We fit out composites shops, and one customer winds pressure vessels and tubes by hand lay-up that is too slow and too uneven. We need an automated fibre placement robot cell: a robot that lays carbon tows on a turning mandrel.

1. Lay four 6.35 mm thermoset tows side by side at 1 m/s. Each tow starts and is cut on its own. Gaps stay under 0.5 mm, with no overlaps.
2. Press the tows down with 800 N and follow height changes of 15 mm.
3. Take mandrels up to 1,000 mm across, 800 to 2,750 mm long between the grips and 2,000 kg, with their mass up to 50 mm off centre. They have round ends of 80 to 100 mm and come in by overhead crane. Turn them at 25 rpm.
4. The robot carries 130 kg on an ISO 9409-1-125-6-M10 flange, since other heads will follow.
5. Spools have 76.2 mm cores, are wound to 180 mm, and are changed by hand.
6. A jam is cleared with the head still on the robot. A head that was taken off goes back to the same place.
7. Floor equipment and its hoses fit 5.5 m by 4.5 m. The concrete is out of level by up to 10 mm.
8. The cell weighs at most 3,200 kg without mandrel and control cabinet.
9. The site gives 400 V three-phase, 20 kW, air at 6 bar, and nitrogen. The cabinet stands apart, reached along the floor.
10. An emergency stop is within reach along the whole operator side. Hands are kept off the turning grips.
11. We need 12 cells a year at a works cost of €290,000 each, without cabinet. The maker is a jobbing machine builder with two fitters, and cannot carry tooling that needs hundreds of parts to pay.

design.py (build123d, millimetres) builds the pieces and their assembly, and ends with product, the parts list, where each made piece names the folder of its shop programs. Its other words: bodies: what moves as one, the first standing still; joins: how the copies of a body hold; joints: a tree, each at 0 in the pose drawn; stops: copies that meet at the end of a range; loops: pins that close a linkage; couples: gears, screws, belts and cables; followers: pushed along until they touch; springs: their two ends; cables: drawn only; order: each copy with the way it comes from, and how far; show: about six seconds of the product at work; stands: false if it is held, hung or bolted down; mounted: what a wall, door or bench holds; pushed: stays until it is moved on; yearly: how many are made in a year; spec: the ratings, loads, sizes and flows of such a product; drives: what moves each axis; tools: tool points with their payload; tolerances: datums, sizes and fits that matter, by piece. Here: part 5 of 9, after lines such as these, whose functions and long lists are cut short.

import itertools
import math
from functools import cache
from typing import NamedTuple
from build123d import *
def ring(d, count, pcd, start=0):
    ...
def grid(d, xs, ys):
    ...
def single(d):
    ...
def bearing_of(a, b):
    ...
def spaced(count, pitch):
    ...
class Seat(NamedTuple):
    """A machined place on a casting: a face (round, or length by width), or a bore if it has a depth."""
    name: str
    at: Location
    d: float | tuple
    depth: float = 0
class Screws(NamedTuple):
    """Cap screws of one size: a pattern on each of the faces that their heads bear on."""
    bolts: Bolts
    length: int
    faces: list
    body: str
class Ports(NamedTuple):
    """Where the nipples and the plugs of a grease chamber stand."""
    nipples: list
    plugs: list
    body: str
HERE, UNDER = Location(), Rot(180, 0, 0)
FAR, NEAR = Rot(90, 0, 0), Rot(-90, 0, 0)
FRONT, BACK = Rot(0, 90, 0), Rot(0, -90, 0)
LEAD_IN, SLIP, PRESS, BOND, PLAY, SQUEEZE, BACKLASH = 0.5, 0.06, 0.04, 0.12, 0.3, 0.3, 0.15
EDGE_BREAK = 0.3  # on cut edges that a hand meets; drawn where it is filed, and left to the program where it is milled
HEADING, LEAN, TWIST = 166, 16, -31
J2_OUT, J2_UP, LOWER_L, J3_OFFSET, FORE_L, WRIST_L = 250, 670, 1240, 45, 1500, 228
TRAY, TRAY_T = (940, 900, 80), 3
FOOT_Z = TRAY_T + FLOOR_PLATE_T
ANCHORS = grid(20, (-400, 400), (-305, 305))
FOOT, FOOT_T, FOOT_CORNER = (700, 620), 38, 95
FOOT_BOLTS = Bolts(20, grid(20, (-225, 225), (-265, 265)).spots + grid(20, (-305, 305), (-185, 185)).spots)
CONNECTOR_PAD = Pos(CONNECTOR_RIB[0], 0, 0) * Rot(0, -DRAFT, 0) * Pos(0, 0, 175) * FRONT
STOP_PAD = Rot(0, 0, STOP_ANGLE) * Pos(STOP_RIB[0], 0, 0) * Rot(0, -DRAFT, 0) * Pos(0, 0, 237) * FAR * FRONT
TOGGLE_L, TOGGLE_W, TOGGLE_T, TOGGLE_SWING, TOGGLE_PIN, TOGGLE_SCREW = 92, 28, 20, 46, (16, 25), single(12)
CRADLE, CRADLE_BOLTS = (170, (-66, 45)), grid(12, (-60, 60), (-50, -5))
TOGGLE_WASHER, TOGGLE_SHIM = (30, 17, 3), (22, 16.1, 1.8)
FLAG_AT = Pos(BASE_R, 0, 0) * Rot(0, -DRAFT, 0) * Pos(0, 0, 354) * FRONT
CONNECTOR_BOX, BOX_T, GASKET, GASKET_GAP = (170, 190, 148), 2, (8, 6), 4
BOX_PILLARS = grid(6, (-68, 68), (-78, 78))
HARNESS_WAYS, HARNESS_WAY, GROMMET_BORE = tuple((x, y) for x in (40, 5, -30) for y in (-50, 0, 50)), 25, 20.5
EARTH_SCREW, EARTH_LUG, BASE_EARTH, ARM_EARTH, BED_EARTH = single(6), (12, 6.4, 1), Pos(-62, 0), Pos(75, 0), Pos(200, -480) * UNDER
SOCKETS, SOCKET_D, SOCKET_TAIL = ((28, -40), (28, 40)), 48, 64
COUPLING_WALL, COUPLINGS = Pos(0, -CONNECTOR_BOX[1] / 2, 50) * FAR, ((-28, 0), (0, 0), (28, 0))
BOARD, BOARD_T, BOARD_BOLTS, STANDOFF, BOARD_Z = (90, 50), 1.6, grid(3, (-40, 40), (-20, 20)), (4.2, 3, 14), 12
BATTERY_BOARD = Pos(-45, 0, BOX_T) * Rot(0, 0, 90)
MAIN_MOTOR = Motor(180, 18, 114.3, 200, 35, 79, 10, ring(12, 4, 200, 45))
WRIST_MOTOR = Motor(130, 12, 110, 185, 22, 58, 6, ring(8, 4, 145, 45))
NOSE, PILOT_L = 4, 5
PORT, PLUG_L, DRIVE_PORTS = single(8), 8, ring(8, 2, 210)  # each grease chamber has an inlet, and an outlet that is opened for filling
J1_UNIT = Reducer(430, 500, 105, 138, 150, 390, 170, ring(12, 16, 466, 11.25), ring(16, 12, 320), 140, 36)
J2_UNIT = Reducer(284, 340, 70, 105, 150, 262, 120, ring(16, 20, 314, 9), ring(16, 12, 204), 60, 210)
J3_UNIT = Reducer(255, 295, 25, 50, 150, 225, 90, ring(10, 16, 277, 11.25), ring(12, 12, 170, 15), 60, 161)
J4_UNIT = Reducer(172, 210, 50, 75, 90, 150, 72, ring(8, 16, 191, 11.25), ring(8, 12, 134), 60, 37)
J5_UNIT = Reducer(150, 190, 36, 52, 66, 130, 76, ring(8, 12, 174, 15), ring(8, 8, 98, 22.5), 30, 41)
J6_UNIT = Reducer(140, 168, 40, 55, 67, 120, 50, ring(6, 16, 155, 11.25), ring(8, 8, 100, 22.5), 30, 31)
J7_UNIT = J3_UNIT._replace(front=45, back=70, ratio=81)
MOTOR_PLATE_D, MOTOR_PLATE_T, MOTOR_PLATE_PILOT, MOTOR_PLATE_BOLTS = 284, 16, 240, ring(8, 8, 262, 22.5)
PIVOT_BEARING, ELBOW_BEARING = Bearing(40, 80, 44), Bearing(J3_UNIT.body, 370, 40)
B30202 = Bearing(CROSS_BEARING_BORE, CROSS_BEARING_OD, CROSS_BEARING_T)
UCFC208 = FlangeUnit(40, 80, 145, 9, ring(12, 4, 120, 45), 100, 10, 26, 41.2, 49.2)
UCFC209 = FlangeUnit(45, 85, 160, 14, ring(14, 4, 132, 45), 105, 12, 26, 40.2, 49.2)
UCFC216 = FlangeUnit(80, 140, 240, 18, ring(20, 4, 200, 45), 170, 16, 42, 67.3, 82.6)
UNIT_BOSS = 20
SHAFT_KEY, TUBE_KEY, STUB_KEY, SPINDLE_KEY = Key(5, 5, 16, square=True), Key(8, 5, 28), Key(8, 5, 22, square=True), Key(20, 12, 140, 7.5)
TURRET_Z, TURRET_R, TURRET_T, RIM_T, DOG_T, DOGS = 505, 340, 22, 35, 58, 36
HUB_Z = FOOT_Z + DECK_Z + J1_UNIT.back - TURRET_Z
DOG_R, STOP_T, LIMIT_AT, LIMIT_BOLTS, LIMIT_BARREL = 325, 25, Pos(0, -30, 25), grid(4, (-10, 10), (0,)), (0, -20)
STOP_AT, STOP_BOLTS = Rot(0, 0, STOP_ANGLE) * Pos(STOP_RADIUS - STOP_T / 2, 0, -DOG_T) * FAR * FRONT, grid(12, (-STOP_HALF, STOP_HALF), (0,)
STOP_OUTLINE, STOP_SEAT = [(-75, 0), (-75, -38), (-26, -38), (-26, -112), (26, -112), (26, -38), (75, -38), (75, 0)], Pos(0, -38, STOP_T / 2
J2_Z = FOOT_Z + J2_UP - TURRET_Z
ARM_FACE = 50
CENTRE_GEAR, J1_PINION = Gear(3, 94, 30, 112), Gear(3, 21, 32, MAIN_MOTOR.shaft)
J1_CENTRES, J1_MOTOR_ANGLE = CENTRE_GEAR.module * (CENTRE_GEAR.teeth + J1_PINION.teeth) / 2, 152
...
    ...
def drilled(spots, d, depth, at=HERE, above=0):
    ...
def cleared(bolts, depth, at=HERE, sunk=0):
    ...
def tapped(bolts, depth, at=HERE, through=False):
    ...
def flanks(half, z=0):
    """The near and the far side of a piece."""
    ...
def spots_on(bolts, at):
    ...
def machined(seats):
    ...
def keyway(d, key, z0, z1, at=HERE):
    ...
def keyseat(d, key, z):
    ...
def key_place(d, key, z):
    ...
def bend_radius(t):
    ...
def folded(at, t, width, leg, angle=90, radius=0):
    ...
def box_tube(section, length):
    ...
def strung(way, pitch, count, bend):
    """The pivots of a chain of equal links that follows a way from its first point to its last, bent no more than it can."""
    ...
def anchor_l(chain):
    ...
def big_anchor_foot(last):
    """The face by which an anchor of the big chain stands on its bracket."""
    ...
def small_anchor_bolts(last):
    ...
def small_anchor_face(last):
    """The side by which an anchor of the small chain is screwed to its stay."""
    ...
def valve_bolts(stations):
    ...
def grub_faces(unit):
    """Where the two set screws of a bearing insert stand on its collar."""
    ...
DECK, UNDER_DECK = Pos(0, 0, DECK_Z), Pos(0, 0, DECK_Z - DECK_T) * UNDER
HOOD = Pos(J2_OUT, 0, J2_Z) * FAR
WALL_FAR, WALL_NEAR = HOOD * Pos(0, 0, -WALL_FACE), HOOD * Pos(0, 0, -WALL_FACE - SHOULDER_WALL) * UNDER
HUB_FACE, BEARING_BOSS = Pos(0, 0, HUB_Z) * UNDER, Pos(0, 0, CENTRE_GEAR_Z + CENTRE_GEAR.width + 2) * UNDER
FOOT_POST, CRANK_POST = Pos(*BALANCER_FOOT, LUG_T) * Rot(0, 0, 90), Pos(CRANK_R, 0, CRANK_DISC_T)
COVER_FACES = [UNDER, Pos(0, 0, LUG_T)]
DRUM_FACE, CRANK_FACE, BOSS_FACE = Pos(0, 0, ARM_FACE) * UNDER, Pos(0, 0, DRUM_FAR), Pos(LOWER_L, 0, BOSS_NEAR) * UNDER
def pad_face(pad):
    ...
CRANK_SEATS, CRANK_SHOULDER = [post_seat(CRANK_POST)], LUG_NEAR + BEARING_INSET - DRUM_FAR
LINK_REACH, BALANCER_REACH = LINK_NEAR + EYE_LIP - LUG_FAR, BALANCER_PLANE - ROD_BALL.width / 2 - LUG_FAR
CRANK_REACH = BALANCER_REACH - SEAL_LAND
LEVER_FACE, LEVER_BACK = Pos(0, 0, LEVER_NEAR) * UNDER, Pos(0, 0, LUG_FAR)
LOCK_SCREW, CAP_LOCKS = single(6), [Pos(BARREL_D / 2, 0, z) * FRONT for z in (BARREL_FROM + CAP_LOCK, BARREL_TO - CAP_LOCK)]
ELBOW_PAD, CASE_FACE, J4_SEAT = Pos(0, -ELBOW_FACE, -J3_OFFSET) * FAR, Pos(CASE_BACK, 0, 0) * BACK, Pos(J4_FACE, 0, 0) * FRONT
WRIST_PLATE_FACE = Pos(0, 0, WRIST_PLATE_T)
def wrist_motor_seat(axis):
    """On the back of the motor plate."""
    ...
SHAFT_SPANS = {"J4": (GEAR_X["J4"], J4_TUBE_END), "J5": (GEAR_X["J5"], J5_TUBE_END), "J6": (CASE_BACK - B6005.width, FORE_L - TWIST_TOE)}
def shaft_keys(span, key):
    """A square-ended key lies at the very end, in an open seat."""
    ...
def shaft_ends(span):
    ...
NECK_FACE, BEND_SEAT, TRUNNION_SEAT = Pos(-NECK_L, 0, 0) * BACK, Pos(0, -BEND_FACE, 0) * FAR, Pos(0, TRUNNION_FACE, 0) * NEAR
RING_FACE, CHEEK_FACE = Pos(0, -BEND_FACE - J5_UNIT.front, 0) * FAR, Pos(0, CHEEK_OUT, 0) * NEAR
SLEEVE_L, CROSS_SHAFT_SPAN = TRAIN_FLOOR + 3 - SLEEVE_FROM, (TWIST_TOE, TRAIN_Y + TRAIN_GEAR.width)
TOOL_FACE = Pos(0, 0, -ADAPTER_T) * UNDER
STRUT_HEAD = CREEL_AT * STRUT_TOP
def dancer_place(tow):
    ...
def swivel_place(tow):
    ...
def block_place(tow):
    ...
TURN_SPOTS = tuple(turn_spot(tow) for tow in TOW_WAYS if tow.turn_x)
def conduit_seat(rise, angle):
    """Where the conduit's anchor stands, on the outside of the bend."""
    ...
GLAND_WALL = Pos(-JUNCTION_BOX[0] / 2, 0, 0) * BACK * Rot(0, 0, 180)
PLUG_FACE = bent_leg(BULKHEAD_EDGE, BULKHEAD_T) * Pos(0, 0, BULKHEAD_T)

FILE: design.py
# ---------------------------------------------------------------- Spindle bed

@cache
def make_bed_beam():
    with BuildPart() as beam:
        box_tube(BEAM, BED_SPAN[1] - BED_SPAN[0])
        chamfer(beam.faces().filter_by(Plane.XY).edges(), EDGE_BREAK)
    return beam.part


@cache
def make_cross_member():
    with BuildPart() as member:
        box_tube(CROSS, 2 * BEAM_IN)
        bore(7, -CROSS[2] - 1, 0, Pos(0, -CROSS[1] / 2, BEAM_IN) * FAR)
    return member.part


@cache
def make_rail_strip():
    """The rail is pushed against its shoulder."""
    with BuildPart() as strip:
        block(across(STRIP[0]), across(STRIP_L), (0, STRIP[1]))
        block((RAIL[0] / 2, STRIP[0] / 2), across(STRIP_L), (0, STRIP[1] + STRIP_SHOULDER))
        tapped(grid(RAIL_BOLTS.d, (0,), spaced(STRIP_L // RAIL_PITCH, RAIL_PITCH)), STRIP[1], Pos(0, 0, STRIP[1]), through=True)
    return strip.part


@cache
def make_stop_lug():
    width, height, t = LUG_SIZE
    with BuildPart() as lug:
        raised(figure([(-width / 2, 0), (width / 2, 0), (width / 2, height - 14), (width / 2 - 14, height), (14 - width / 2, height), (-width / 2, height - 14)]), 0, t)
    return lug.part


@cache
def make_gusset():
    top = BED_TOP - 25
    with BuildPart() as gusset:
        raised(figure([(0, JACK_PLATE_Z), (GUSSET_OUT, JACK_PLATE_Z), (GUSSET_OUT, top - 70), (30, top), (0, top)]), -GUSSET_T / 2, GUSSET_T / 2)
        bore(26, -GUSSET_T, GUSSET_T, Pos(38, top - 75, 0))
    return gusset.part


@cache
def make_jack_plate():
    with BuildPart() as plate:
        block((0, GUSSET_OUT), across(GUSSET_GAP), (0, JACK_PLATE_T))
        cleared(single(20), JACK_PLATE_T, Pos(JACK_X - BEAM_OUT, 0, JACK_PLATE_T))
    return plate.part


@cache
def make_sleeper():
    top = Pos(0, 0, SLEEPER[2])
    with BuildPart() as sleeper:
        block(across(SLEEPER[0]), across(SLEEPER[1]), (0, SLEEPER[2]))
        chamfer(sleeper.edges().filter_by(lambda edge: edge.center().Z > 1), EDGE_BREAK)
        cleared(SLEEPER_ANCHORS, SLEEPER[2], top)
        tapped(grid(20, (-JACK_X, JACK_X), (0,)), SLEEPER[2], top, through=True)
    return sleeper.part


@cache
def make_cord_post():
    """Drawn about the cord; welded to the outside of the near beam."""
    beam = -BEAM_OUT - CORD_X
    foot = BEAM_Z - CORD_Z
    with BuildPart() as post:
        raised(figure([(-25, 25), (25, 25), (25, foot + 110), (beam, foot + 55), (beam, foot - 55), (25, foot - 55), (-25, foot + 20)]), -CORD_POST_T / 2, CORD_POST_T / 2)
        cleared(CORD_BOLTS, CORD_POST_T, Pos(0, 0, CORD_POST_T / 2))
    return post.part


def sole_bar(span, width=BEAM[0]):
    block(across(width), span, (0, SOLE_T))


SOLE_TOP = Pos(0, 0, SOLE_T)


@cache
def make_headstock_pad():
    with BuildPart() as pad:
        sole_bar(HEAD_SOLE, 80)
        tapped(HEAD_FOOT_BOLTS, SOLE_T, SOLE_TOP, through=True)
        drilled(SOLE_DOWELS.spots, SOLE_DOWELS.d, SOLE_T, SOLE_TOP)
    return pad.part


@cache
def make_headstock_sole():
    with BuildPart() as sole:
        sole_bar(HEAD_SOLE)
        cleared(HEAD_FOOT_BOLTS, SOLE_T, SOLE_TOP)
        drilled(SOLE_DOWELS.spots, SOLE_DOWELS.d, SOLE_T, SOLE_TOP)
    return sole.part


@cache
def make_tailstock_sole():
    with BuildPart() as sole:
        sole_bar(TAIL_SOLE)
        for y in CARRIAGE_YS:
            cleared(CARRIAGE_BOLTS, SOLE_T, SOLE_TOP * Pos(0, y, 0))
        cleared(CLAMP_BOLTS, SOLE_T, SOLE_TOP * Pos(0, CLAMP_Y, 0))
    return sole.part


def lid_bolts(stock):
    return grid(6, across(2 * stock.top_half - 50), across(stock.length - END_T))


END_FACE = Pos(0, 0, END_T)


def end_plate(stock):
    """The end of a pedestal about the spindle, with a keel that hangs between the soles."""
    sole, knee, top, keel = (z - SPINDLE_Z for z in (stock.sole_z + SOLE_T, KNEE_Z, stock.top, KEEL_Z))
    side = [(BEAM_IN - 10, keel), (BEAM_IN - 10, sole), (BED_HALF, sole), (BED_HALF, knee), (stock.top_half, top)]
    raised(figure(side + [(-x, y) for x, y in side[::-1]]), 0, END_T)
    tapped(grid(6, {x for x, _ in lid_bolts(stock).spots}, (0,)), 14, Pos(0, top, END_T / 2) * NEAR)


SPIGOT_SEATS = {unit: Seat("bearing's spigot", face, unit.spigot, END_T) for unit, face in ((UCFC209, END_FACE), (UCFC208, UNDER), (UCFC216, UNDER))}


def bearing_holes(unit):
    machined([SPIGOT_SEATS[unit]])
    tapped(unit.bolts, END_T, END_FACE, through=True)


def make_tailstock_front():
    with BuildPart() as plate:
        end_plate(TAILSTOCK)
        bearing_holes(UCFC209)
        tapped(ARM_PLATE_BOLTS, END_T, UNDER * Rot(0, 0, 180), through=True)
    return plate.part


def make_tailstock_back():
    with BuildPart() as plate:
        end_plate(TAILSTOCK)
        bearing_holes(UCFC208)
    return plate.part


def make_headstock_front():
    with BuildPart() as plate:
        end_plate(HEADSTOCK)
        bearing_holes(UCFC216)
        tapped(ARM_PLATE_BOLTS, END_T, END_FACE, through=True)
    return plate.part


HEADSTOCK_SEATS = [Seat("reducer bore", UNDER, J7_UNIT.body, END_T)]


def make_headstock_back():
    with BuildPart() as plate:
        end_plate(HEADSTOCK)
        machined(HEADSTOCK_SEATS)
        tapped(J7_UNIT.case_bolts, END_T, END_FACE, through=True)
        tapped(EARTH_SCREW, 14, BED_EARTH)
    return plate.part


def skin_slope(stock):
    return math.degrees(math.atan2(BED_HALF - stock.top_half, stock.top - KNEE_Z))


def pedestal_skin(stock):
    """The side of a pedestal: x rises from the sole, z = 0 is its outside."""
    angle, width = skin_slope(stock), stock.length - 2 * END_T
    corner = (SKIN_T + bend_radius(SKIN_T)) * math.tan(math.radians(angle / 2))
    upright = KNEE_Z - stock.sole_z - SOLE_T - corner
    block((0, upright), across(width), (0, SKIN_T))
    folded(Pos(upright, 0, 0), SKIN_T, width, math.hypot(BED_HALF - stock.top_half, stock.top - KNEE_Z) - corner, angle)


@cache
def make_tailstock_skin():
    with BuildPart() as skin:
        pedestal_skin(TAILSTOCK)
    return skin.part


@cache
def make_headstock_skin():
    with BuildPart() as skin:
        pedestal_skin(HEADSTOCK)
    return skin.part


def pedestal_lid(stock):
    raised(oblong(across(2 * stock.top_half), across(stock.length), 12), 0, LID_SHEET)
    cleared(lid_bolts(stock), LID_SHEET, Pos(0, 0, LID_SHEET))


def make_tailstock_lid():
    with BuildPart() as lid:
        pedestal_lid(TAILSTOCK)
    return lid.part


def make_headstock_lid():
    with BuildPart() as lid:
        pedestal_lid(HEADSTOCK)
    return lid.part


def make_key_holder():
    under = KEY_AT.position.Z - KEY_HOLDER_T
    skin = BED_HALF - (under - KNEE_Z) * math.tan(math.radians(skin_slope(TAILSTOCK)))
    with BuildPart() as holder:
        raised(disc(20) + oblong((0, -KEY_AT.position.X - skin), across(40)) - disc(9.5), -KEY_HOLDER_T, 0)
    return holder.part


def nose_steps(stock):
    return [(stock.bearing.bore - SLIP / 3, stock.nose_z - NOSE_T), (stock.nose, stock.nose_z), (stock.nose / 2 - 2 * SLIP, stock.nose_z + PILOT_L)]


TAIL_STEPS = [(UCFC208.bore - SLIP / 3, UCFC208.insert - UCFC208.reach - TAILSTOCK.length), *nose_steps(TAILSTOCK)]


def make_tail_spindle():
    with BuildPart() as spindle:
        spun(stepped(TAIL_END, TAIL_STEPS))
        spun([(0, TAIL_END), (CENTRE_HOLE * math.tan(math.radians(30)), TAIL_END), (0, TAIL_END + CENTRE_HOLE)], mode=Mode.SUBTRACT)
        tapped(TAILSTOCK.nose_bolts, NOSE_T, Pos(0, 0, TAILSTOCK.nose_z), through=True)
    return spindle.part


SPINDLE_KEY_Z = J7_FACE + HUB_L - SPINDLE_KEY.length / 2 - 9


def make_head_spindle():
    with BuildPart() as spindle:
        spun(stepped(J7_FACE + PILOT_L + 2, [(HUB_BORE, J7_FACE + HUB_L), *nose_steps(HEADSTOCK)]))
        keyseat(HUB_BORE, SPINDLE_KEY, SPINDLE_KEY_Z)
        tapped(HEADSTOCK.nose_bolts, NOSE_T, Pos(0, 0, HEADSTOCK.nose_z), through=True)
    return spindle.part


def back_plate_tooling(stock):
    return ring(8, 3, 0.61 * stock.chuck, 30)


def back_plate(stock):
    top = BACK_PLATE_T + PILOT_L
    spun(stepped(0, [(stock.chuck, BACK_PLATE_T), (0.7 * stock.chuck - SLIP, top)], [(stock.nose / 2, top)]))
    cleared(stock.nose_bolts, top, Pos(0, 0, top), sunk=stock.nose_bolts.d + 1)
    cleared(stock.chuck_bolts, BACK_PLATE_T, UNDER, sunk=13)
    cleared(back_plate_tooling(stock), top, Pos(0, 0, top))


def make_tail_back_plate():
    with BuildPart() as plate:
        back_plate(TAILSTOCK)
    return plate.part


def make_head_back_plate():
    with BuildPart() as plate:
        back_plate(HEADSTOCK)
    return plate.part


def make_drive_hub():
    with BuildPart() as hub:
        spun(stepped(0, [(200, 20), (HUB_D, HUB_L)], [(J7_UNIT.pilot, PILOT_L + 1), (HUB_BORE + SLIP, HUB_L)]))
        keyway(HUB_BORE, SPINDLE_KEY, 0, HUB_L)
        cleared(J7_UNIT.output_bolts, 20, Pos(0, 0, 20))
    return hub.part


GUARD_SKIRT = GUARD_BAR / 2 - GUARD_HINGE[1]
SKIRT_FACE = Pos(GUARD_R + GUARD_T, GUARD_HINGE[1], 0) * FRONT


@cache
def make_guard_shell():
    with BuildPart() as shell:
        revolve(FAR * oblong((GUARD_R, GUARD_R + GUARD_T), across(GUARD_L)), Axis.Z, 180)
        block((GUARD_R, GUARD_R + GUARD_T), (-GUARD_SKIRT, 0), across(GUARD_L))
        cleared(GUARD_BOLTS, GUARD_T, SKIRT_FACE)
    return shell.part


@cache
def make_guard_rim():
    with BuildPart() as rim:
        revolve(FAR * disc(GUARD_ROD / 2, GUARD_HINGE[0]), Axis.Z, 180)
        rod(GUARD_ROD, 0, GUARD_SKIRT, Pos(GUARD_HINGE[0], 0, 0) * FAR)
    return rim.part


@cache
def make_guard_bar():
    """On the hinge's axis; either end takes the hinge pin and the cross pin that turns it."""
    with BuildPart() as bar:
        block(across(GUARD_BAR), across(GUARD_BAR), across(GUARD_L))
        tapped(GUARD_BOLTS, 12, Pos(GUARD_BAR / 2, 0, 0) * FRONT)
        for turn in (HERE, Rot(0, 180, 0)):
            bore(GUARD_PIN[0] + SLIP, GUARD_L / 2 - GUARD_PIN[1], GUARD_L / 2, turn)
            bore(CROSS_PIN_D, -GUARD_BAR, 0, turn * CROSS_PIN_AT)
            bore(GUARD_ROD + 0.1, -GUARD_BAR, GUARD_BAR, turn * Pos(0, 0, GUARD_L / 2 - RIM_IN) * FAR)
    return bar.part


@cache
def make_guard_arm():
    x, y = GUARD_HINGE
    with BuildPart() as arm:
        raised(figure([(96, -126), (135, -126), (x + 28, y - 62), (x + 28, y + 30), (x - 28, y + 30), (96, -64)], 8), -ARM_PLATE_T / 2, ARM_PLATE_T / 2)
        cleared(ARM_PLATE_BOLTS, ARM_PLATE_T, Pos(0, 0, ARM_PLATE_T / 2))
        tapped(SWITCH_BOLTS, ARM_PLATE_T, Pos(x, y, ARM_PLATE_T / 2), through=True)
    return arm.part


# ---------------------------------------------------------------- Where everything stands

def up(z):
    return Pos(0, 0, z)


def behind(z):
    """The back of something z thick, looking the other way."""
    return Pos(0, 0, -z) * UNDER


PLATE, BASE = up(TRAY_T), up(FOOT_Z)
BOX = BASE * CONNECTOR_PAD * up(CONNECTOR_BOX[2] + GASKET_GAP) * UNDER
SOCKET_PLACES = [BOX * UNDER * Pos(x, y) for x, y in SOCKETS]
COUPLING_PLACES = [BOX * COUPLING_WALL * Pos(x, y) for x, y in COUPLINGS]
CRADLE_PLACE = BASE * STOP_PAD
TOGGLE = CRADLE_PLACE * up(TOGGLE_WASHER[2]) * Rot(0, 0, 90 + TOGGLE_SWING)
J1_OUTPUT = BASE * DECK * UNDER

TURRET = Rot(0, 0, HEADING) * up(TURRET_Z)
J1_CASE = TURRET * up(HUB_Z - J1_UNIT.back) * UNDER
J1_INPUT = Rot(0, 0, J1_MOTOR_ANGLE) * J1_CASE
CENTRE = TURRET * Rot(0, 0, J1_MOTOR_ANGLE) * up(CENTRE_GEAR_Z)
CENTRE_BEARING = TURRET * BEARING_BOSS * UNDER
TOWER_PLACE, HARNESS_CLAMP_PLACE = TURRET * TOWER_AT, TURRET * up(CENTRE_BOSS[1])
STOP, UNDER_RIM = TURRET * STOP_AT, TURRET * Pos(0, 2 * BRACKET_Y, -RIM_T) * UNDER

SIDE = Rot(0, 0, HEADING) * FAR
SHOULDER = TURRET * HOOD
LOWER = SHOULDER * Rot(0, 0, 90 + LEAN)
J2_CASE, J2_OUTPUT = SHOULDER * up(ARM_FACE), LOWER * up(ARM_FACE)

CRANK = LOWER * CRANK_FACE * Rot(0, 0, CRANK_ANGLE)
CRANK_BEARING, BEARING_COVERS = CRANK * up(CRANK_SHOULDER), [SHOULDER * up(LUG_NEAR) * at for at in COVER_FACES]
GROMMETS = [*(at * Pos(x, y) for at, ways in ((BASE * CONNECTOR_PAD, HARNESS_WAYS), (LOWER * HARNESS_ENTRY, ENTRY_WAYS)) for x, y in ways), LOWER * HARNESS_EXIT]
LEVER = SHOULDER * Pos(*ELBOW_XY) * Rot(0, 0, LEVER_ANGLE)
LINK = SHOULDER * Pos(*LINK_FOOT, LINK_NEAR) * Rot(0, 0, 90 + LINK_LEAN)
LINK_BEARINGS = [LINK * Pos(x, 0, EYE_LIP) for x in (0, LINK_L)]
PINS, POSTS = [SHOULDER * Pos(*LINK_FOOT, LUG_FAR), LEVER * Pos(LEVER_L, 0, LUG_FAR)], [SHOULDER * up(LUG_NEAR) * FOOT_POST, CRANK * CRANK_POST]
RETAINERS = [*(at * end for at in PINS for end in (behind(LUG_T), up(LINK_REACH + PIVOT_BEARING.width))),
             *(at * up(reach + ROD_BALL.width) for at, reach in zip(POSTS, (BALANCER_REACH, CRANK_REACH)))]
BALANCER_EYE = SHOULDER * Pos(*BALANCER_FOOT, BALANCER_PLANE) * Rot(0, 0, bearing_of(BALANCER_FOOT, CRANK_XY))
ROD_ENDS = [BALANCER_EYE, BALANCER_EYE * Pos(BALANCER_L, 0, 0) * Rot(0, 0, 180)]
BALANCER = BALANCER_EYE * FRONT

UPPER = TURRET * Pos(J2_OUT + ELBOW_XY[0], 0, J2_Z + ELBOW_XY[1] + J3_OFFSET)
UPPER_SIDE, AXIAL = UPPER * FAR, UPPER * FRONT
SHAFTS = AXIAL * Rot(0, 0, 90)
J3_CASE, J3_OUTPUT = LEVER * up(ELBOW_FACE) * UNDER, UPPER * ELBOW_PAD * UNDER
ELBOW_RING = LOWER * Pos(LOWER_L, 0, ELBOW_BEARING_NEAR)
J2_REACH, J3_REACH, J7_REACH = J2_UNIT.length + MOTOR_PLATE_T, LUG_FAR + MOTOR_PLATE_T - ELBOW_FACE, J7_UNIT.length + MOTOR_PLATE_T
MOTOR_PLATES = [J2_CASE * behind(J2_UNIT.length), LEVER * LEVER_BACK]
WRIST_MOTORS = [AXIAL * up(WRIST_MOTOR_X) * wrist_motor_seat(axis) for axis in MOTOR_ANGLES]
WRIST_ROTORS = [at * Rot(0, 0, MOTOR_ANGLES[axis] - TERMINAL_TURNS[axis]) for at, axis in zip(WRIST_MOTORS, MOTOR_ANGLES)]
J4_PLACE = AXIAL * up(J4_OUTPUT_X)

WRIST = UPPER * Pos(FORE_L, 0, 0)
J5_PLACE = WRIST * BEND_SEAT * UNDER
TRAIN = [WRIST * NEAR * Rot(0, 0, 90) * Pos(k * TRAIN_STEP, 0, 0) for k in range(3)]
CROSS_SHAFTS = TRAIN[::2]
CROSS_BEARINGS = [at * up(SLEEVE_FROM) * seat for at in CROSS_SHAFTS for seat in (up(B30202.width) * UNDER, up(SLEEVE_L - B30202.width))]
J6_CASE = WRIST * behind(WRIST_L - TOOL_FLANGE_T)
J6_OUTPUT = WRIST * Rot(0, 0, TWIST) * behind(WRIST_L - TOOL_FLANGE_T)
BEND_PINION_PLACE, IDLER = SHAFTS * up(FORE_L), TRAIN[1] * up(TRAIN_FLOOR + IDLER_SPACER[2])
SHAFT_ENDS = [*(at * end for at, span in ((SHAFTS, SHAFT_SPANS["J6"]), *((at, CROSS_SHAFT_SPAN) for at in CROSS_SHAFTS)) for end in shaft_ends(span)), J6_CASE * TWIST_STUB]
TWIST_BEVELS = [SHAFTS * up(FORE_L), *(at * UNDER for at in CROSS_SHAFTS), WRIST * up(-2 * TRAIN_STEP)]
SHIMS = [*(at * up(z - SHIM.width) for at in CROSS_SHAFTS for z in (SLEEVE_FROM, TRAIN_Y)), *(at * behind(TWIST_BEVEL[1]) for at in TWIST_BEVELS[::3])]
TUBE_KEYS = [SHAFTS * key_place(d, TUBE_KEY, z) for d, axis in ((J4_TUBE[0], "J4"), (J5_TUBE[0], "J5")) for z in shaft_keys(SHAFT_SPANS[axis], TUBE_KEY)]
SHAFT_KEYS = [at * key_place(J6_ROD, SHAFT_KEY, z) for at, span in ((SHAFTS, SHAFT_SPANS["J6"]), *((at, CROSS_SHAFT_SPAN) for at in CROSS_SHAFTS)) for z in shaft_keys(span, SHAFT_KEY)]
SHAFT_KEYS += [J6_CASE * key_place(J6_ROD, SHAFT_KEY, TWIST_KEY_Z)]

HEAD = WRIST * up(-WRIST_L) * Rot(0, 0, TWIST)
CHUTE, CREEL, FEED, TORCH = HEAD * CHUTE_AT, HEAD * CREEL_AT, HEAD * FEED_AT * NEAR, HEAD * TORCH_AT * UNDER
CUTTER_BLOCK, *PLUNGER_BLOCKS = [CHUTE * Pos(u, 0, LID_T) for u in STATIONS.values()]
PLUNGERS = [*(CUTTER_BLOCK * at for at in CUTTER_SPOTS), *(at * Pos(0, y, 0) for at in PLUNGER_BLOCKS for y in spaced(TOWS, LANE_PITCH))]
TIPS = [at * up(TIP_Z) * BACK * up(-BLADE[0] / 2) for at in PLUNGERS[:-TOWS]]
BLADE_SCREWS = [at * BLADE_SCREW * up(6 + (BLADE[0] - CUTTER_STEM[0]) / 2) for at in PLUNGERS[:TOWS]]
TORCH_INLET = TORCH * up(TORCH_SPAN[0])
PINCH_ROLLERS = [at * up(PINCH_Z) * NEAR for at in PLUNGERS[-TOWS:]]
GUIDES = [HEAD * GUIDE_AT * NEAR, CREEL * Pos(SUPPORTS[0].position.X, 0, CREEL_T + SUPPORT_H) * NEAR]
SLIDE, FORK, NIP_ROLLER = HEAD * Pos(ROLLER_X, 0, SLIDE_Z), HEAD * Pos(ROLLER_X, 0, FORK_TOP), HEAD * Pos(ROLLER_X, 0, ROLLER_Z) * NEAR
REGULATOR = HEAD * SLOPE_AT * behind(SIDE_T / 2)
SPOOL_PLACES = [CREEL * Pos(x, y) for x, y in SPOOLS]
CORE_SPRINGS = [at * up(STAR_TOP + SPOOL_HUB[1]) for at in SPOOL_PLACES]
FITTING_PLACES = [HEAD * FITTING_PLATE_AT * Pos(x, y, FITTING_T) for x, y in FITTINGS]


def on_creel(spots):
    return [CREEL * Pos(x, y, CREEL_T) for x, y in spots]


def plate_pair(half):
    """The near and the far one of two plates that stand half to each side of the head's middle."""
    return [HEAD * Pos(0, y, 0) * FAR for y in (half + SIDE_T, -half)]


def through_plates(at, half, z=0):
    return [HEAD * at * face for face in flanks(half + SIDE_T, z)]


def on_plates(half, *spots):
    """Places on the outside of the near and of the far plate."""
    return [face for x, z in spots for face in through_plates(Pos(x, 0, z), half)]


RING_PINS, SHORT_RING_PINS = on_plates(INNER_HALF, LAP_PIN), on_plates(CHUTE_HALF, *CHEEK_PINS)
ELBOW_PLACES = [at * Rot(0, 0, 35) for at in on_plates(CHUTE_HALF, *AIR_ELBOWS.spots)[::2]]
DANCERS = [(CREEL * dancer_place(tow), tow.size) for tow in TOW_WAYS]
SWIVEL_PLACES, BLOCK_PLACES = ([CREEL * place(tow) for tow in TOW_WAYS] for place in (swivel_place, block_place))
PILLAR_PLACES = on_creel(TURN_SPOTS)
JUNCTION = UPPER * JUNCTION_AT
JUNCTION_LID = JUNCTION * up(JUNCTION_BOX[2] + GASKET_GAP + BOX_T) * UNDER
BOARD_FLOORS = [BOX * BATTERY_BOARD, JUNCTION * VALVE_BOARD]
GLAND_PLACES = [JUNCTION * GLAND_WALL * Pos(x, y) for x, y in GLANDS]
PLUG_PLACES = [UPPER * BULKHEAD_PAD * PLUG_FACE * Pos(x, y) for x, y in PLUGS]
SENSOR_BLOCK, SENSOR_PLUG = UPPER * SENSOR_BLOCK_AT, UPPER * BULKHEAD_PAD * PLUG_FACE * SENSOR_PLUG_AT

BIG_PLANE, SMALL_PLANE = -TOWER_AT.position.Y, STAY_PAD.position.Z - STAY_T - SMALL_CHAIN.width / 2
BIG_ANCHORS = [TOWER_PLACE * up(TOWER[2] + anchor_l(BIG_CHAIN)) * FAR * Rot(0, 0, 90),
               UPPER_SIDE * Pos(*STRAP_END, BIG_PLANE) * Rot(0, 0, STRAP_SLOPE) * Pos(-anchor_l(BIG_CHAIN), 0, 0)]
SMALL_ANCHORS = [LOWER * SMALL_CHAIN_START * up(SMALL_PLANE), UPPER_SIDE * SMALL_CHAIN_END * up(SMALL_PLANE)]
SWIVEL = SMALL_ANCHORS[1] * small_anchor_face(True) * Pos(SWIVEL_BOLT.spots[0])


def chain_links(chain, anchors, way):
    first, last = ((SIDE.inverse() * at).position for at in anchors)
    pivots = strung([first, *((x, y, first.Z) for x, y in way), last], chain.pitch, chain.count, CHAIN_BEND)
    return [SIDE * Pos(a) * Rot(0, 0, bearing_of(tuple(a), tuple(b))) for a, b in zip(pivots, pivots[1:])]


BIG_LINKS, SMALL_LINKS = chain_links(BIG_CHAIN, BIG_ANCHORS, BIG_CHAIN_WAY), chain_links(SMALL_CHAIN, SMALL_ANCHORS, SMALL_CHAIN_WAY)
CONDUIT_ANCHORS = [UPPER * POST_AT * conduit_seat(POST_RISE, 90), CREEL * CREEL_BRACKET_AT * conduit_seat(CREEL_BRACKET_RISE, CREEL_BRACKET_BEND)]
CONDUIT_ENDS = [[(at * up(z)).position for z in (CONDUIT_RISE, 2 * CONDUIT_RISE)] for at in CONDUIT_ANCHORS]
CONDUIT = Edge.make_spline([*CONDUIT_ENDS[0], *((Rot(0, 0, HEADING) * Pos(spot)).position for spot in CONDUIT_WAY), *CONDUIT_ENDS[1][::-1]])

BED = Pos(BED_X, 0, 0)
BED_SIDES = [BED * Pos(x, 0, 0) for x in (-BED_HALF, BED_HALF)]
JACKS = [BED * Pos(0, y, 0) * Rot(0, 0, turn) for y in SLEEPER_YS for turn in (180, 0)]
SLEEPERS = [BED * Pos(0, y, 0) for y in SLEEPER_YS]
BED_ANCHORS = [spot for at in SLEEPERS for spot in spots_on(SLEEPER_ANCHORS, at * up(SLEEPER[2]))]
ARM_ANCHORS = spots_on(ANCHORS, BASE)
RAILS = [at * up(BED_TOP + STRIP[1]) for at in BED_SIDES]
CARRIAGES = [at * Pos(0, TAIL_Y + y, 0) for at in RAILS for y in CARRIAGE_YS]
RAIL_CLAMP = RAILS[0] * Pos(0, TAIL_Y + CLAMP_Y, 0)
LUG_YS = (TAIL_Y - TAILSTOCK.length + TAIL_TRAVEL[0], TAIL_Y + TAIL_TRAVEL[1] + LUG_SIZE[2])
HEAD_SOLES = [at * Pos(0, HEAD_Y, HEADSTOCK.sole_z) for at in BED_SIDES]
TAIL, DRIVE = BED * Pos(0, TAIL_Y, SPINDLE_Z) * Rot(0, 0, 180) * FAR, BED * Pos(0, HEAD_Y, SPINDLE_Z) * FAR
REAR_BEARING, HEAD_BEARING = TAIL * behind(TAILSTOCK.length), DRIVE * behind(END_T)
GRUBS = [at * face * up(1 - SLIP / 6) for at, unit in ((TAIL, UCFC209), (REAR_BEARING, UCFC208), (HEAD_BEARING, UCFC216)) for face in grub_faces(unit)]
J7_PLACE = DRIVE * up(J7_FACE)
GUARD_SIDES = [(TAIL, Rot(0, 180, 0), -1), (DRIVE, HERE, 1)]
GUARDS = [at * up(GUARD_GAP + GUARD_L / 2) * turn for at, turn, _ in GUARD_SIDES]
GUARD_HINGES = [at * Pos(side * GUARD_HINGE[0], GUARD_HINGE[1], ARM_PLATE_T) for at, _, side in GUARD_SIDES]
CROSS_PINS = [at * Pos(*GUARD_HINGE) * turn * CROSS_PIN_AT for at, turn in zip(GUARDS, (HERE, Rot(0, 180, 0)))]
CORD_POSTS = [BED * Pos(CORD_X, y, CORD_Z) * FAR for y in CORD_YS]
CORD_SWITCHES = [at * turn * up(CORD_POST_T / 2) for at, turn in zip(CORD_POSTS, (Rot(0, 180, 0), HERE))]
EARTH_POINTS = [BASE * CONNECTOR_PAD * BASE_EARTH, DRIVE * up(-HEADSTOCK.length) * BED_EARTH, J2_OUTPUT * up(DRUM_WEB) * ARM_EARTH]
KEY_PLACE = BED * Pos(0, TAIL_Y, 0) * KEY_AT

MAIN_MOTORS = [TURRET * J1_MOTOR * UNDER, J2_CASE * up(-J2_REACH), J3_CASE * up(-J3_REACH), J7_PLACE * up(-J7_REACH)]


def skins(at, stock):
    middle = at * Pos(0, stock.sole_z + SOLE_T - SPINDLE_Z, -stock.length / 2)
    return [middle * Rot(0, turn, 0) * Pos(BED_HALF, 0, 0) * BACK * Rot(0, 0, 90) for turn in (0, 180)]


def lid_place(at, stock):
    return at * Pos(0, stock.top - SPINDLE_Z, -stock.length / 2) * NEAR


def back_plate_screws(at, stock, body):
    plate, sunk = at * up(stock.nose_z), stock.nose_bolts.d + 1
    return (Screws(stock.nose_bolts, 35 if stock == TAILSTOCK else 30, [plate * up(BACK_PLATE_T + PILOT_L - sunk)], body),
            Screws(stock.chuck_bolts, 35, [plate * up(13) * UNDER], body))


def motor_screws(motor, length, places, body):
    return Screws(motor.bolts, length, [at * behind(motor.flange_t) for at in places], body)


def retainer_screws(body, *numbers):
    return Screws(PIN_SCREW, 20, [RETAINERS[n - 1] * up(RETAINER[1]) for n in numbers], body)


SCREWS = {
    "Foot screw": Screws(FOOT_BOLTS, 70, [BASE * up(FOOT_T)], "floor"),
    "J1 output screw": Screws(J1_UNIT.output_bolts, 50, [BASE * UNDER_DECK], "floor"),
    "Centre tube screw": Screws(CENTRE_TUBE_BOLTS, 16, [BASE * UNDER_DECK * up(8)], "floor"),
    "Base earth screw": Screws(EARTH_SCREW, 10, [EARTH_POINTS[0] * up(EARTH_LUG[2])], "floor"),
    "Bed earth screw": Screws(EARTH_SCREW, 10, [EARTH_POINTS[1] * up(EARTH_LUG[2])], "floor"),
    "Arm earth screw": Screws(EARTH_SCREW, 10, [EARTH_POINTS[2] * up(EARTH_LUG[2])], "lower arm"),
    "Connector box screw": Screws(BOX_PILLARS, 12, [BOX * UNDER], "floor"),
    "Battery board screw": Screws(BOARD_BOLTS, 6, [BOARD_FLOORS[0] * up(BOARD_Z + BOARD_T)], "floor"),
    "Stop screw": Screws(STOP_BOLTS, 60, [STOP * STOP_SEAT], "turret"),
    "Cradle screw": Screws(CRADLE_BOLTS, 40, [CRADLE_PLACE * up(TOGGLE_T)], "floor"),
    "Limit switch screw": Screws(LIMIT_BOLTS, 25, [STOP * LIMIT_AT * up(18)], "turret"),
    "Centre gear screw": Screws(CENTRE_GEAR_BOLTS, 30, [CENTRE * up(CENTRE_GEAR.width - 9)], "J1 input"),
    "J1 case screw": Screws(J1_UNIT.case_bolts, 55, [J1_CASE * up(-J1_UNIT.front)], "turret"),
    "J1 motor screw": motor_screws(MAIN_MOTOR, 35, MAIN_MOTORS[:1], "turret"),
    "Tower screw": Screws(TOWER_BOLTS, 25, [TOWER_PLACE * up(TOWER_FOOT_T)], "turret"),
    "Tower cap screw": Screws(TOWER_CAP_BOLTS, 8, [TOWER_PLACE * TOWER_CAP_FACE], "turret"),
    "Bracket screw": Screws(BRACKET_BOLTS, 65, [UNDER_RIM], "turret"),
    "Toe screw": Screws(TOE_BOLTS, 60, [UNDER_RIM], "turret"),
    "Foot post screw": Screws(BALANCER_POST_BOLTS, 65, [POSTS[0] * behind(LUG_T)], "turret"),
    "Inner cover screw": Screws(BEARING_COVER_BOLTS, 20, [BEARING_COVERS[0] * up(BEARING_COVER_T - 7)], "turret"),
    "Outer cover screw": Screws(BEARING_COVER_BOLTS, 20, [BEARING_COVERS[1] * up(BEARING_COVER_T - 7)], "turret"),
    "Harness clamp screw": Screws(HARNESS_CLAMP_BOLTS, 20, [HARNESS_CLAMP_PLACE * up(HARNESS_CLAMP[2])], "turret"),
    "Flag screw": Screws(single(8), 12, [BASE * FLAG_AT], "floor"),
    "Hood plate screw": Screws(NAME_BOLTS, 8, [TURRET * HOOD_PAD * up(COVER_SHEET)], "turret"),
    "J2 case screw": Screws(J2_UNIT.case_bolts, 60, [TURRET * WALL_NEAR], "turret"),
    "J2 plate screw": Screws(MOTOR_PLATE_BOLTS, 30, [MOTOR_PLATES[0] * up(MOTOR_PLATE_T)], "turret"),
    "J2 motor screw": motor_screws(MAIN_MOTOR, 35, MAIN_MOTORS[1:2], "turret"),
    "Bracket pin screw": retainer_screws("turret", 1),
    "Link foot screw": retainer_screws("turret", 2),
    "Balancer foot screw": retainer_screws("turret", 5),
    "Lower chain screw": Screws(CHAIN_BOLTS, 20, [BIG_ANCHORS[0] * big_anchor_foot(False) * up(CHAIN_FLANGE_T)], "turret"),
    "J2 output screw": Screws(J2_UNIT.output_bolts, 55, [J2_OUTPUT * up(DRUM_WEB)], "lower arm"),
    "Crank screw": Screws(CRANK_BOLTS, 100, [CRANK * up(CRANK_DISC_T)], "lower arm"),
    "Crank post screw": Screws(BALANCER_POST_BOLTS, 110, [POSTS[1] * behind(CRANK_DISC_T + PILOT_L)], "lower arm"),
    "Balancer rod screw": retainer_screws("lower arm", 6),
    "Elbow bearing screw": Screws(ELBOW_BOLTS, 45, [ELBOW_RING * up(9) * UNDER], "lower arm"),
    "Rating plate screw": Screws(NAME_BOLTS, 10, [LOWER * pad_face(NAME_PAD) * up(COVER_SHEET)], "lower arm"),
    "Hatch screw": Screws(HATCH_BOLTS, 10, [LOWER * pad_face(HATCH_PAD) * up(COVER_SHEET)], "lower arm"),
    "Lamp screw": Screws(LAMP_BOLTS, 10, [LOWER * pad_face(LAMP_PAD) * up(3)], "lower arm"),
    "Lower stay screw": Screws(STAY_BOLTS, 16, [LOWER * STAY_PAD * up(STAY_T)], "lower arm"),
    "Lower anchor screw": Screws(small_anchor_bolts(False), 14, [SMALL_ANCHORS[0] * small_anchor_face(False) * up(STAY_T)], "lower arm"),
    "Barrel screw": Screws(LOCK_SCREW, 16, [BALANCER * face for face in CAP_LOCKS], "balancer"),
    "Piston screw": Screws(single(16), 45, [BALANCER * up(PISTON_Z) * UNDER], "balancer rod"),
    "J3 case screw": Screws(J3_UNIT.case_bolts, 80, [J3_CASE * up(-J3_UNIT.front)], "lever"),
    "J3 plate screw": Screws(MOTOR_PLATE_BOLTS, 30, [MOTOR_PLATES[1] * up(MOTOR_PLATE_T)], "lever"),
    "J3 motor screw": motor_screws(MAIN_MOTOR, 35, MAIN_MOTORS[2:3], "lever"),
    "Lever pin screw": retainer_screws("lever", 3),
    "Link top screw": retainer_screws("lever", 4),
    "J3 output screw": Screws(J3_UNIT.output_bolts, 150, [J3_OUTPUT * behind(J3_UNIT.length - 22)], "upper arm"),
    "Bridge screw": Screws(BRIDGE_BOLTS, 50, [UPPER * Pos(BRIDGE_X, 0, 0) * BACK], "upper arm"),

    "Wrist plate screw": Screws(WRIST_PLATE_BOLTS, 30, [UPPER * CASE_FACE * WRIST_PLATE_FACE], "upper arm"),
    "Wrist motor screw": motor_screws(WRIST_MOTOR, 30, WRIST_MOTORS, "upper arm"),
    "J4 case screw": Screws(J4_UNIT.case_bolts, 40, [J4_PLACE * up(-J4_UNIT.front)], "upper arm"),
    "Tray screw": Screws(TRAY_BOLTS, 16, [UPPER * TRAY_PAD * up(TRAY_SHEET)], "upper arm"),
    "Sensor block screw": Screws(SENSOR_BOLTS, 25, [SENSOR_BLOCK * up(20)], "upper arm"),
    "Valve board screw": Screws(BOARD_BOLTS, 6, [BOARD_FLOORS[1] * up(BOARD_Z + BOARD_T)], "upper arm"),
    "Junction lid screw": Screws(JUNCTION_BOLTS, 12, [JUNCTION_LID * UNDER], "upper arm"),
    "Junction side screw": Screws(JUNCTION_SIDE_BOLTS, 6, [JUNCTION * JUNCTION_SIDE], "upper arm"),
    "Post screw": Screws(POST_BOLTS, 12, [UPPER * POST_AT * up(BRACKET_T)], "upper arm"),
    "Bulkhead screw": Screws(BULKHEAD_BOLTS, 16, [UPPER * BULKHEAD_PAD * up(BULKHEAD_T)], "upper arm"),
    "Sensor plug screw": Screws(SENSOR_PLUG_BOLTS, 8, [SENSOR_PLUG * up(4)], "upper arm"),
    "Mast screw": Screws(MAST_FOOT_BOLTS, 25, [UPPER * MAST_PAD * up(MAST_T)], "upper arm"),
    "Boom screw": Screws(MAST_BOLTS, 30, [UPPER * MAST_HEAD * up(MAST_T)], "upper arm"),
    "Strap screw": Screws(STRAP_BOLTS, 20, [UPPER * STRAP_PAD * up(STRAP_T)], "upper arm"),
    "Upper chain screw": Screws(CHAIN_BOLTS, 14, [BIG_ANCHORS[1] * big_anchor_foot(True) * up(CHAIN_FLANGE_T)], "upper arm"),
    "Upper stay screw": Screws(EAR_BOLTS, 20, [UPPER * EAR_FACE * up(STAY_T)], "upper arm"),
    "Post anchor screw": Screws(CONDUIT_BOLTS, 20, [CONDUIT_ANCHORS[0] * up(CONDUIT_FLANGE[2])], "upper arm"),
    "J4 output screw": Screws(J4_UNIT.output_bolts, 35, [J4_PLACE * up(FOREARM_FLANGES[0])], "forearm"),
    "Neck screw": Screws(NECK_BOLTS, 35, [WRIST * NECK_FACE * behind(NECK_FLANGE_T)], "forearm"),
    "J5 output screw": Screws(J5_UNIT.output_bolts, 60, [J5_PLACE * behind(J5_UNIT.length - 18)], "forearm"),
    "J5 case screw": Screws(J5_UNIT.case_bolts, 35, [J5_PLACE * behind(J5_UNIT.back + 5)], "wrist"),
    "Cover screw": Screws(COVER_BOLTS, 16, [WRIST * CHEEK_FACE * up(WRIST_COVER_T)], "wrist"),
    "J6 case screw": Screws(J6_UNIT.case_bolts, 25, [J6_CASE * up(-J6_UNIT.front)], "wrist"),
    "J6 output screw": Screws(J6_UNIT.output_bolts, 30, [J6_OUTPUT * up(TOOL_FLANGE_T - 9)], "head"),
    "Tool screw": Screws(TOOL_BOLTS, 25, [HEAD * TOOL_FACE * up(-10.5)], "head"),
    "Head screw": Screws(HEAD_BOLTS, 30, [HEAD * behind(ADAPTER_T + MOUNT_T)], "head"),
    "Mount screw": Screws(MOUNT_BOLTS, 20, [HEAD * up(-ADAPTER_T - 7)], "head"),
    "Riser screw": Screws(RISER_BOLTS, 25, through_plates(HERE, INNER_HALF, RISER_BOLT_Z), "head"),
    "Rear plate screw": Screws(REAR_BOLTS, 20, through_plates(REAR_AT, INNER_HALF), "head"),
    "Slope plate screw": Screws(SLOPE_BOLTS, 20, through_plates(SLOPE_AT, INNER_HALF), "head"),
    "Bottom plate screw": Screws(BOTTOM_BOLTS, 20, through_plates(BOTTOM_AT, INNER_HALF), "head"),
    "Slide screw": Screws(SLIDE_BOLTS, 20, through_plates(SLIDE_AT, INNER_HALF), "head"),
    "Lap screw": Screws(LAP_BOLTS, 20, through_plates(SEAM_AT, INNER_HALF, LAP / 2), "head"),
    "Chute screw": Screws(CHUTE_BOLTS, 20, through_plates(CHUTE_AT, CHUTE_HALF, -CHUTE_T / 2), "head"),
    "Torch rod screw": Screws(single(6), 20, through_plates(TORCH_AT, CHUTE_HALF), "head"),
    "Chute lid screw": Screws(LID_BOLTS, 10, [CHUTE * up(LID_T)], "head"),
    "Anvil screw": Screws(ANVIL_BOLTS, 8, [CHUTE * Pos(u, 0) * behind(CHUTE_T) for u in ANVIL_US], "head"),
    "Cutter block screw": Screws(CUTTER_BOLTS, 50, [CUTTER_BLOCK * up(PLUNGER_H)], "head"),
    "Plunger block screw": Screws(PLUNGER_BOLTS, 50, [at * up(PLUNGER_H) for at in PLUNGER_BLOCKS], "head"),
    "Feed motor screw": Screws(FEED_BOLTS, 16, [FEED * up(-CHUTE_HALF)], "head"),
    "Regulator screw": Screws(REGULATOR_BOLTS, 20, [HEAD * SLOPE_AT * up(SIDE_T / 2)], "head"),
    "Cooler screw": Screws(COOLER_BOLTS, 14, [HEAD * COOLER_AT * up(COOLER_FOOT)], "head"),
    "Hose clip screw": Screws(single(5), 10, [HEAD * HOSE_CLIP_AT * up(1.5)], "head"),
    "Cutter valve screw": Screws(valve_bolts(8), 25, [HEAD * VALVE_BANKS[8] * up(16)], "head"),
    "Pinch valve screw": Screws(valve_bolts(4), 25, [HEAD * VALVE_BANKS[4] * up(16)], "head"),
    "Arm screw": Screws(ARM_BOLTS, 20, through_plates(HERE, ADAPTER_HALF, -ADAPTER_T / 2), "head"),
    "Brace screw": Screws(BRACE_BOLTS, 20, [face for at in BRACES for face in through_plates(at, ADAPTER_HALF)], "head"),
    "Strut screw": Screws(single(8), 25, [HEAD * STRUT_FOOT * behind(SIDE_T)], "head"),
    "Strut head screw": Screws(single(8), 25, [HEAD * STRUT_HEAD * up(CREEL_T)], "head"),
    "Creel screw": Screws(CREEL_BOLTS, 20, [CREEL * up(CREEL_T)], "head"),
    "Spool brake screw": Screws(SPOOL_BOLTS, 16, on_creel(SPOOLS), "head"),
    **{f"Core spring screw {k}": Screws(FINGER_BOLTS, 8, [at * up(FINGER_T)], f"spool {k}") for k, at in enumerate(CORE_SPRINGS, 1)},
    "Pulley screw": Screws(PULLEY_SCREW, 20, [at * behind(CREEL_T) for at in SWIVEL_PLACES + BLOCK_PLACES], "head"),
    "Support screw": Screws(SUPPORT_BOLTS, 16, [CREEL * at * up(SUPPORT_FOOT) for at in SUPPORTS], "head"),
    "Guide post screw": Screws(single(8), 25, [at * behind(CREEL_T) for at in on_creel(THICK_POSTS + THIN_POSTS)], "head"),
    "Fitting plate screw": Screws(FITTING_BOLTS, 12, [HEAD * FITTING_PLATE_AT * up(FITTING_T)], "head"),
    "IO block screw": Screws(IO_BOLTS, 30, [HEAD * IO_BLOCK_AT * up(18)], "head"),
    "Creel bracket screw": Screws(POST_BOLTS, 16, [CREEL * CREEL_BRACKET_AT * up(BRACKET_T)], "head"),
    "Creel anchor screw": Screws(CONDUIT_BOLTS, 20, [CONDUIT_ANCHORS[1] * up(CONDUIT_FLANGE[2])], "head"),
    "Fork screw": Screws(FORK_BOLTS, 20, [FORK * behind(FORK_BACK)], "fork"),
    "Rail screw": Screws(RAIL_BOLTS, 25, [at * up(RAIL[1] - 12) for at in RAILS], "floor"),
    "Headstock screw": Screws(HEAD_FOOT_BOLTS, 35, [at * SOLE_TOP for at in HEAD_SOLES], "floor"),
    "Head bearing screw": Screws(UCFC216.bolts, 40, [HEAD_BEARING * up(UNIT_BOSS)], "floor"),
    "J7 case screw": Screws(J7_UNIT.case_bolts, 40, [J7_PLACE * behind(J7_UNIT.back)], "floor"),
    "J7 motor screw": motor_screws(MAIN_MOTOR, 30, MAIN_MOTORS[3:], "floor"),
    "Headstock lid screw": Screws(lid_bolts(HEADSTOCK), 12, [lid_place(DRIVE, HEADSTOCK) * up(LID_SHEET)], "floor"),
    "Head guard arm screw": Screws(ARM_PLATE_BOLTS, 25, [DRIVE * up(ARM_PLATE_T)], "floor"),
    "Head guard hinge screw": Screws(SWITCH_BOLTS, 35, [GUARD_HINGES[1] * up(SWITCH_H)], "floor"),
    "Cord switch screw": Screws(CORD_BOLTS, 20, [at * behind(CORD_POST_T) * Rot(0, 0, 180) for at in CORD_SWITCHES], "floor"),
    "Hub screw": Screws(J7_UNIT.output_bolts, 40, [J7_PLACE * up(20)], "spindle"),
    **dict(zip(("Head nose screw", "Head chuck screw"), back_plate_screws(DRIVE, HEADSTOCK, "spindle"))),
    **dict(zip(("Tail nose screw", "Tail chuck screw"), back_plate_screws(TAIL, TAILSTOCK, "tail spindle"))),
    "Carriage screw": Screws(CARRIAGE_BOLTS, 35, [at * up(CARRIAGE_H + SOLE_T) for at in CARRIAGES], "tailstock"),
    "Rail clamp screw": Screws(CLAMP_BOLTS, 30, [RAIL_CLAMP * up(CARRIAGE_H + SOLE_T)], "tailstock"),
    "Tail bearing screw": Screws(UCFC209.bolts, 40, [TAIL * up(UNIT_BOSS)], "tailstock"),
    "Rear bearing screw": Screws(UCFC208.bolts, 40, [REAR_BEARING * up(UNIT_BOSS)], "tailstock"),
    "Tailstock lid screw": Screws(lid_bolts(TAILSTOCK), 12, [lid_place(TAIL, TAILSTOCK) * up(LID_SHEET)], "tailstock"),
    "Tail guard arm screw": Screws(ARM_PLATE_BOLTS, 25, [TAIL * Pos(-2 * ARM_PLATE_BOLTS.spots[0][0], 0, ARM_PLATE_T)], "tailstock"),
    "Tail guard hinge screw": Screws(SWITCH_BOLTS, 35, [GUARD_HINGES[0] * up(SWITCH_H)], "tailstock"),
    "Tail guard screw": Screws(GUARD_BOLTS, 12, [GUARDS[0] * SKIRT_FACE], "tail guard"),
    "Head guard screw": Screws(GUARD_BOLTS, 12, [GUARDS[1] * SKIRT_FACE], "head guard")}

# Groups of one size that do like work are copies of one piece
SHARED_SCREWS = {
    "Pin screw": ("Bracket pin screw", "Link foot screw", "Balancer foot screw", "Balancer rod screw", "Lever pin screw", "Link top screw"),
    "Main motor screw": ("J1 motor screw", "J2 motor screw", "J3 motor screw"),
    "Motor plate screw": ("J2 plate screw", "J3 plate screw", "Wrist plate screw", "Wrist motor screw"),
    "Bracket screw": ("Bracket screw", "Foot post screw"),
    "Forearm screw": ("J4 output screw", "Neck screw", "J5 case screw"),
    "Earth screw": ("Base earth screw", "Bed earth screw", "Arm earth screw"),
    "Board screw": ("Battery board screw", "Valve board screw", "Junction side screw"),
    "Lid screw": ("Connector box screw", "Junction lid screw", "Headstock lid screw", "Tailstock lid screw"),
    "Hatch screw": ("Hatch screw", "Lamp screw", "Hose clip screw"),
    "Sensor screw": ("Limit switch screw", "Sensor block screw"),
    "Tray screw": ("Tray screw", "Lower stay screw", "Bulkhead screw"),
    "Post screw": ("Post screw", "Fitting plate screw"),
    "Dress pack screw": ("Lower chain screw", "Upper stay screw", "Post anchor screw", "Creel anchor screw", "Harness clamp screw"),
    "Mount screw": ("Mount screw", "Slide screw", "Torch rod screw", "Arm screw", "Fork screw"),
    "Head frame screw": ("Rear plate screw", "Slope plate screw", "Bottom plate screw", "Lap screw", "Chute screw", "Regulator screw", "Brace screw", "Creel screw", "Pulley screw"),
    "Strut screw": ("Strut screw", "Strut head screw", "Guide post screw", "Tower screw"),
    "Plunger block screw": ("Plunger block screw", "Cutter block screw"),
    "Valve screw": ("Cutter valve screw", "Pinch valve screw"),
    "Bearing cover screw": ("Inner cover screw", "Outer cover screw"),
    "Stop screw": ("Stop screw", "Toe screw"),
    "Small plate screw": ("Hood plate screw", "Sensor plug screw", "Anvil screw", *(f"Core spring screw {k + 1}" for k in range(TOWS))),
    "Chute lid screw": ("Chute lid screw", "Rating plate screw"),
    "Cooler screw": ("Cooler screw", "Lower anchor screw"),
    "Cover screw": ("Cover screw", "Support screw"),
    "Spool brake screw": ("Spool brake screw", "Feed motor screw"),
    "Head screw": ("Head screw", "J6 output screw", "Boom screw"),
    "Centre tube screw": ("Centre tube screw", "Creel bracket screw"),
    "J6 case screw": ("J6 case screw", "Riser screw"),
    "Tool screw": ("Tool screw", "Mast screw"),
    "Head nose screw": ("Head nose screw", "J7 motor screw"),
    "Hub screw": ("Hub screw", "Rear bearing screw"),
    "Chuck screw": ("Head chuck screw", "Tail chuck screw"),
    "Guard screw": ("Tail guard screw", "Head guard screw"),
    "Guard hinge screw": ("Tail guard hinge screw", "Head guard hinge screw"),
    "Guard arm screw": ("Tail guard arm screw", "Head guard arm screw")}
SCREW_PIECES = {**SHARED_SCREWS, **{name: (name,) for name in SCREWS if all(name not in names for names in SHARED_SCREWS.values())}}


def in_and_out(ports, at, body):
    inlet, outlet = spots_on(ports, at)
    return Ports([inlet], [outlet], body)


PORTS = {  # where a nipple would stand in the way of a link or a hose, the inlet has a plug too, and a nipple is screwed in to fill it
    "J1 ports": in_and_out(TURRET_PORTS, TURRET, "turret"),
    "J2 ports": in_and_out(DRIVE_PORTS, MOTOR_PLATES[0] * up(MOTOR_PLATE_T), "turret"),
    "Inner cover ports": Ports([], spots_on(BEARING_PORTS, BEARING_COVERS[0] * up(BEARING_COVER_T)), "turret"),
    "Outer cover ports": in_and_out(BEARING_PORTS, BEARING_COVERS[1] * up(BEARING_COVER_T), "turret"),
    "Link ports": Ports([LINK * at for at in EYE_PORTS], [], "rear link"),
    "J3 ports": in_and_out(DRIVE_PORTS, MOTOR_PLATES[1] * up(MOTOR_PLATE_T), "lever"),
    "Gear case ports": in_and_out(CASE_PORTS, AXIAL * up(WRIST_MOTOR_X) * UNDER, "upper arm"),
    "J4 ports": Ports([], [J4_PLACE * at for at in J4_PORTS], "upper arm"),
    "J5 ports": Ports([], [WRIST * at for at in (*BEND_PORTS, NECK_PLUG * up(1.5))], "forearm"),
    "J6 ports": Ports([], [WRIST * at for at in TWIST_PORTS], "wrist"),
    "Train ports": Ports([WRIST * CHEEK_FACE * COVER_PORT], [], "wrist"),  # through the cross shafts' open bearings to the outlets of J5 and J6
    "J7 ports": in_and_out(DRIVE_PORTS, J7_PLACE * behind(J7_REACH), "floor")}
NIPPLES, GREASE_PLUGS = [at for ports in PORTS.values() for at in ports.nipples], [at for ports in PORTS.values() for at in ports.plugs]


def port_copies():
    """Each chamber's share of the nipples and plugs."""
    nipples, plugs = itertools.count(1), itertools.count(1)
    for name, ports in PORTS.items():
        yield name, [*(f"Grease nipple-{next(nipples)}" for _ in ports.nipples), *(f"Grease plug-{next(plugs)}" for _ in ports.plugs)]
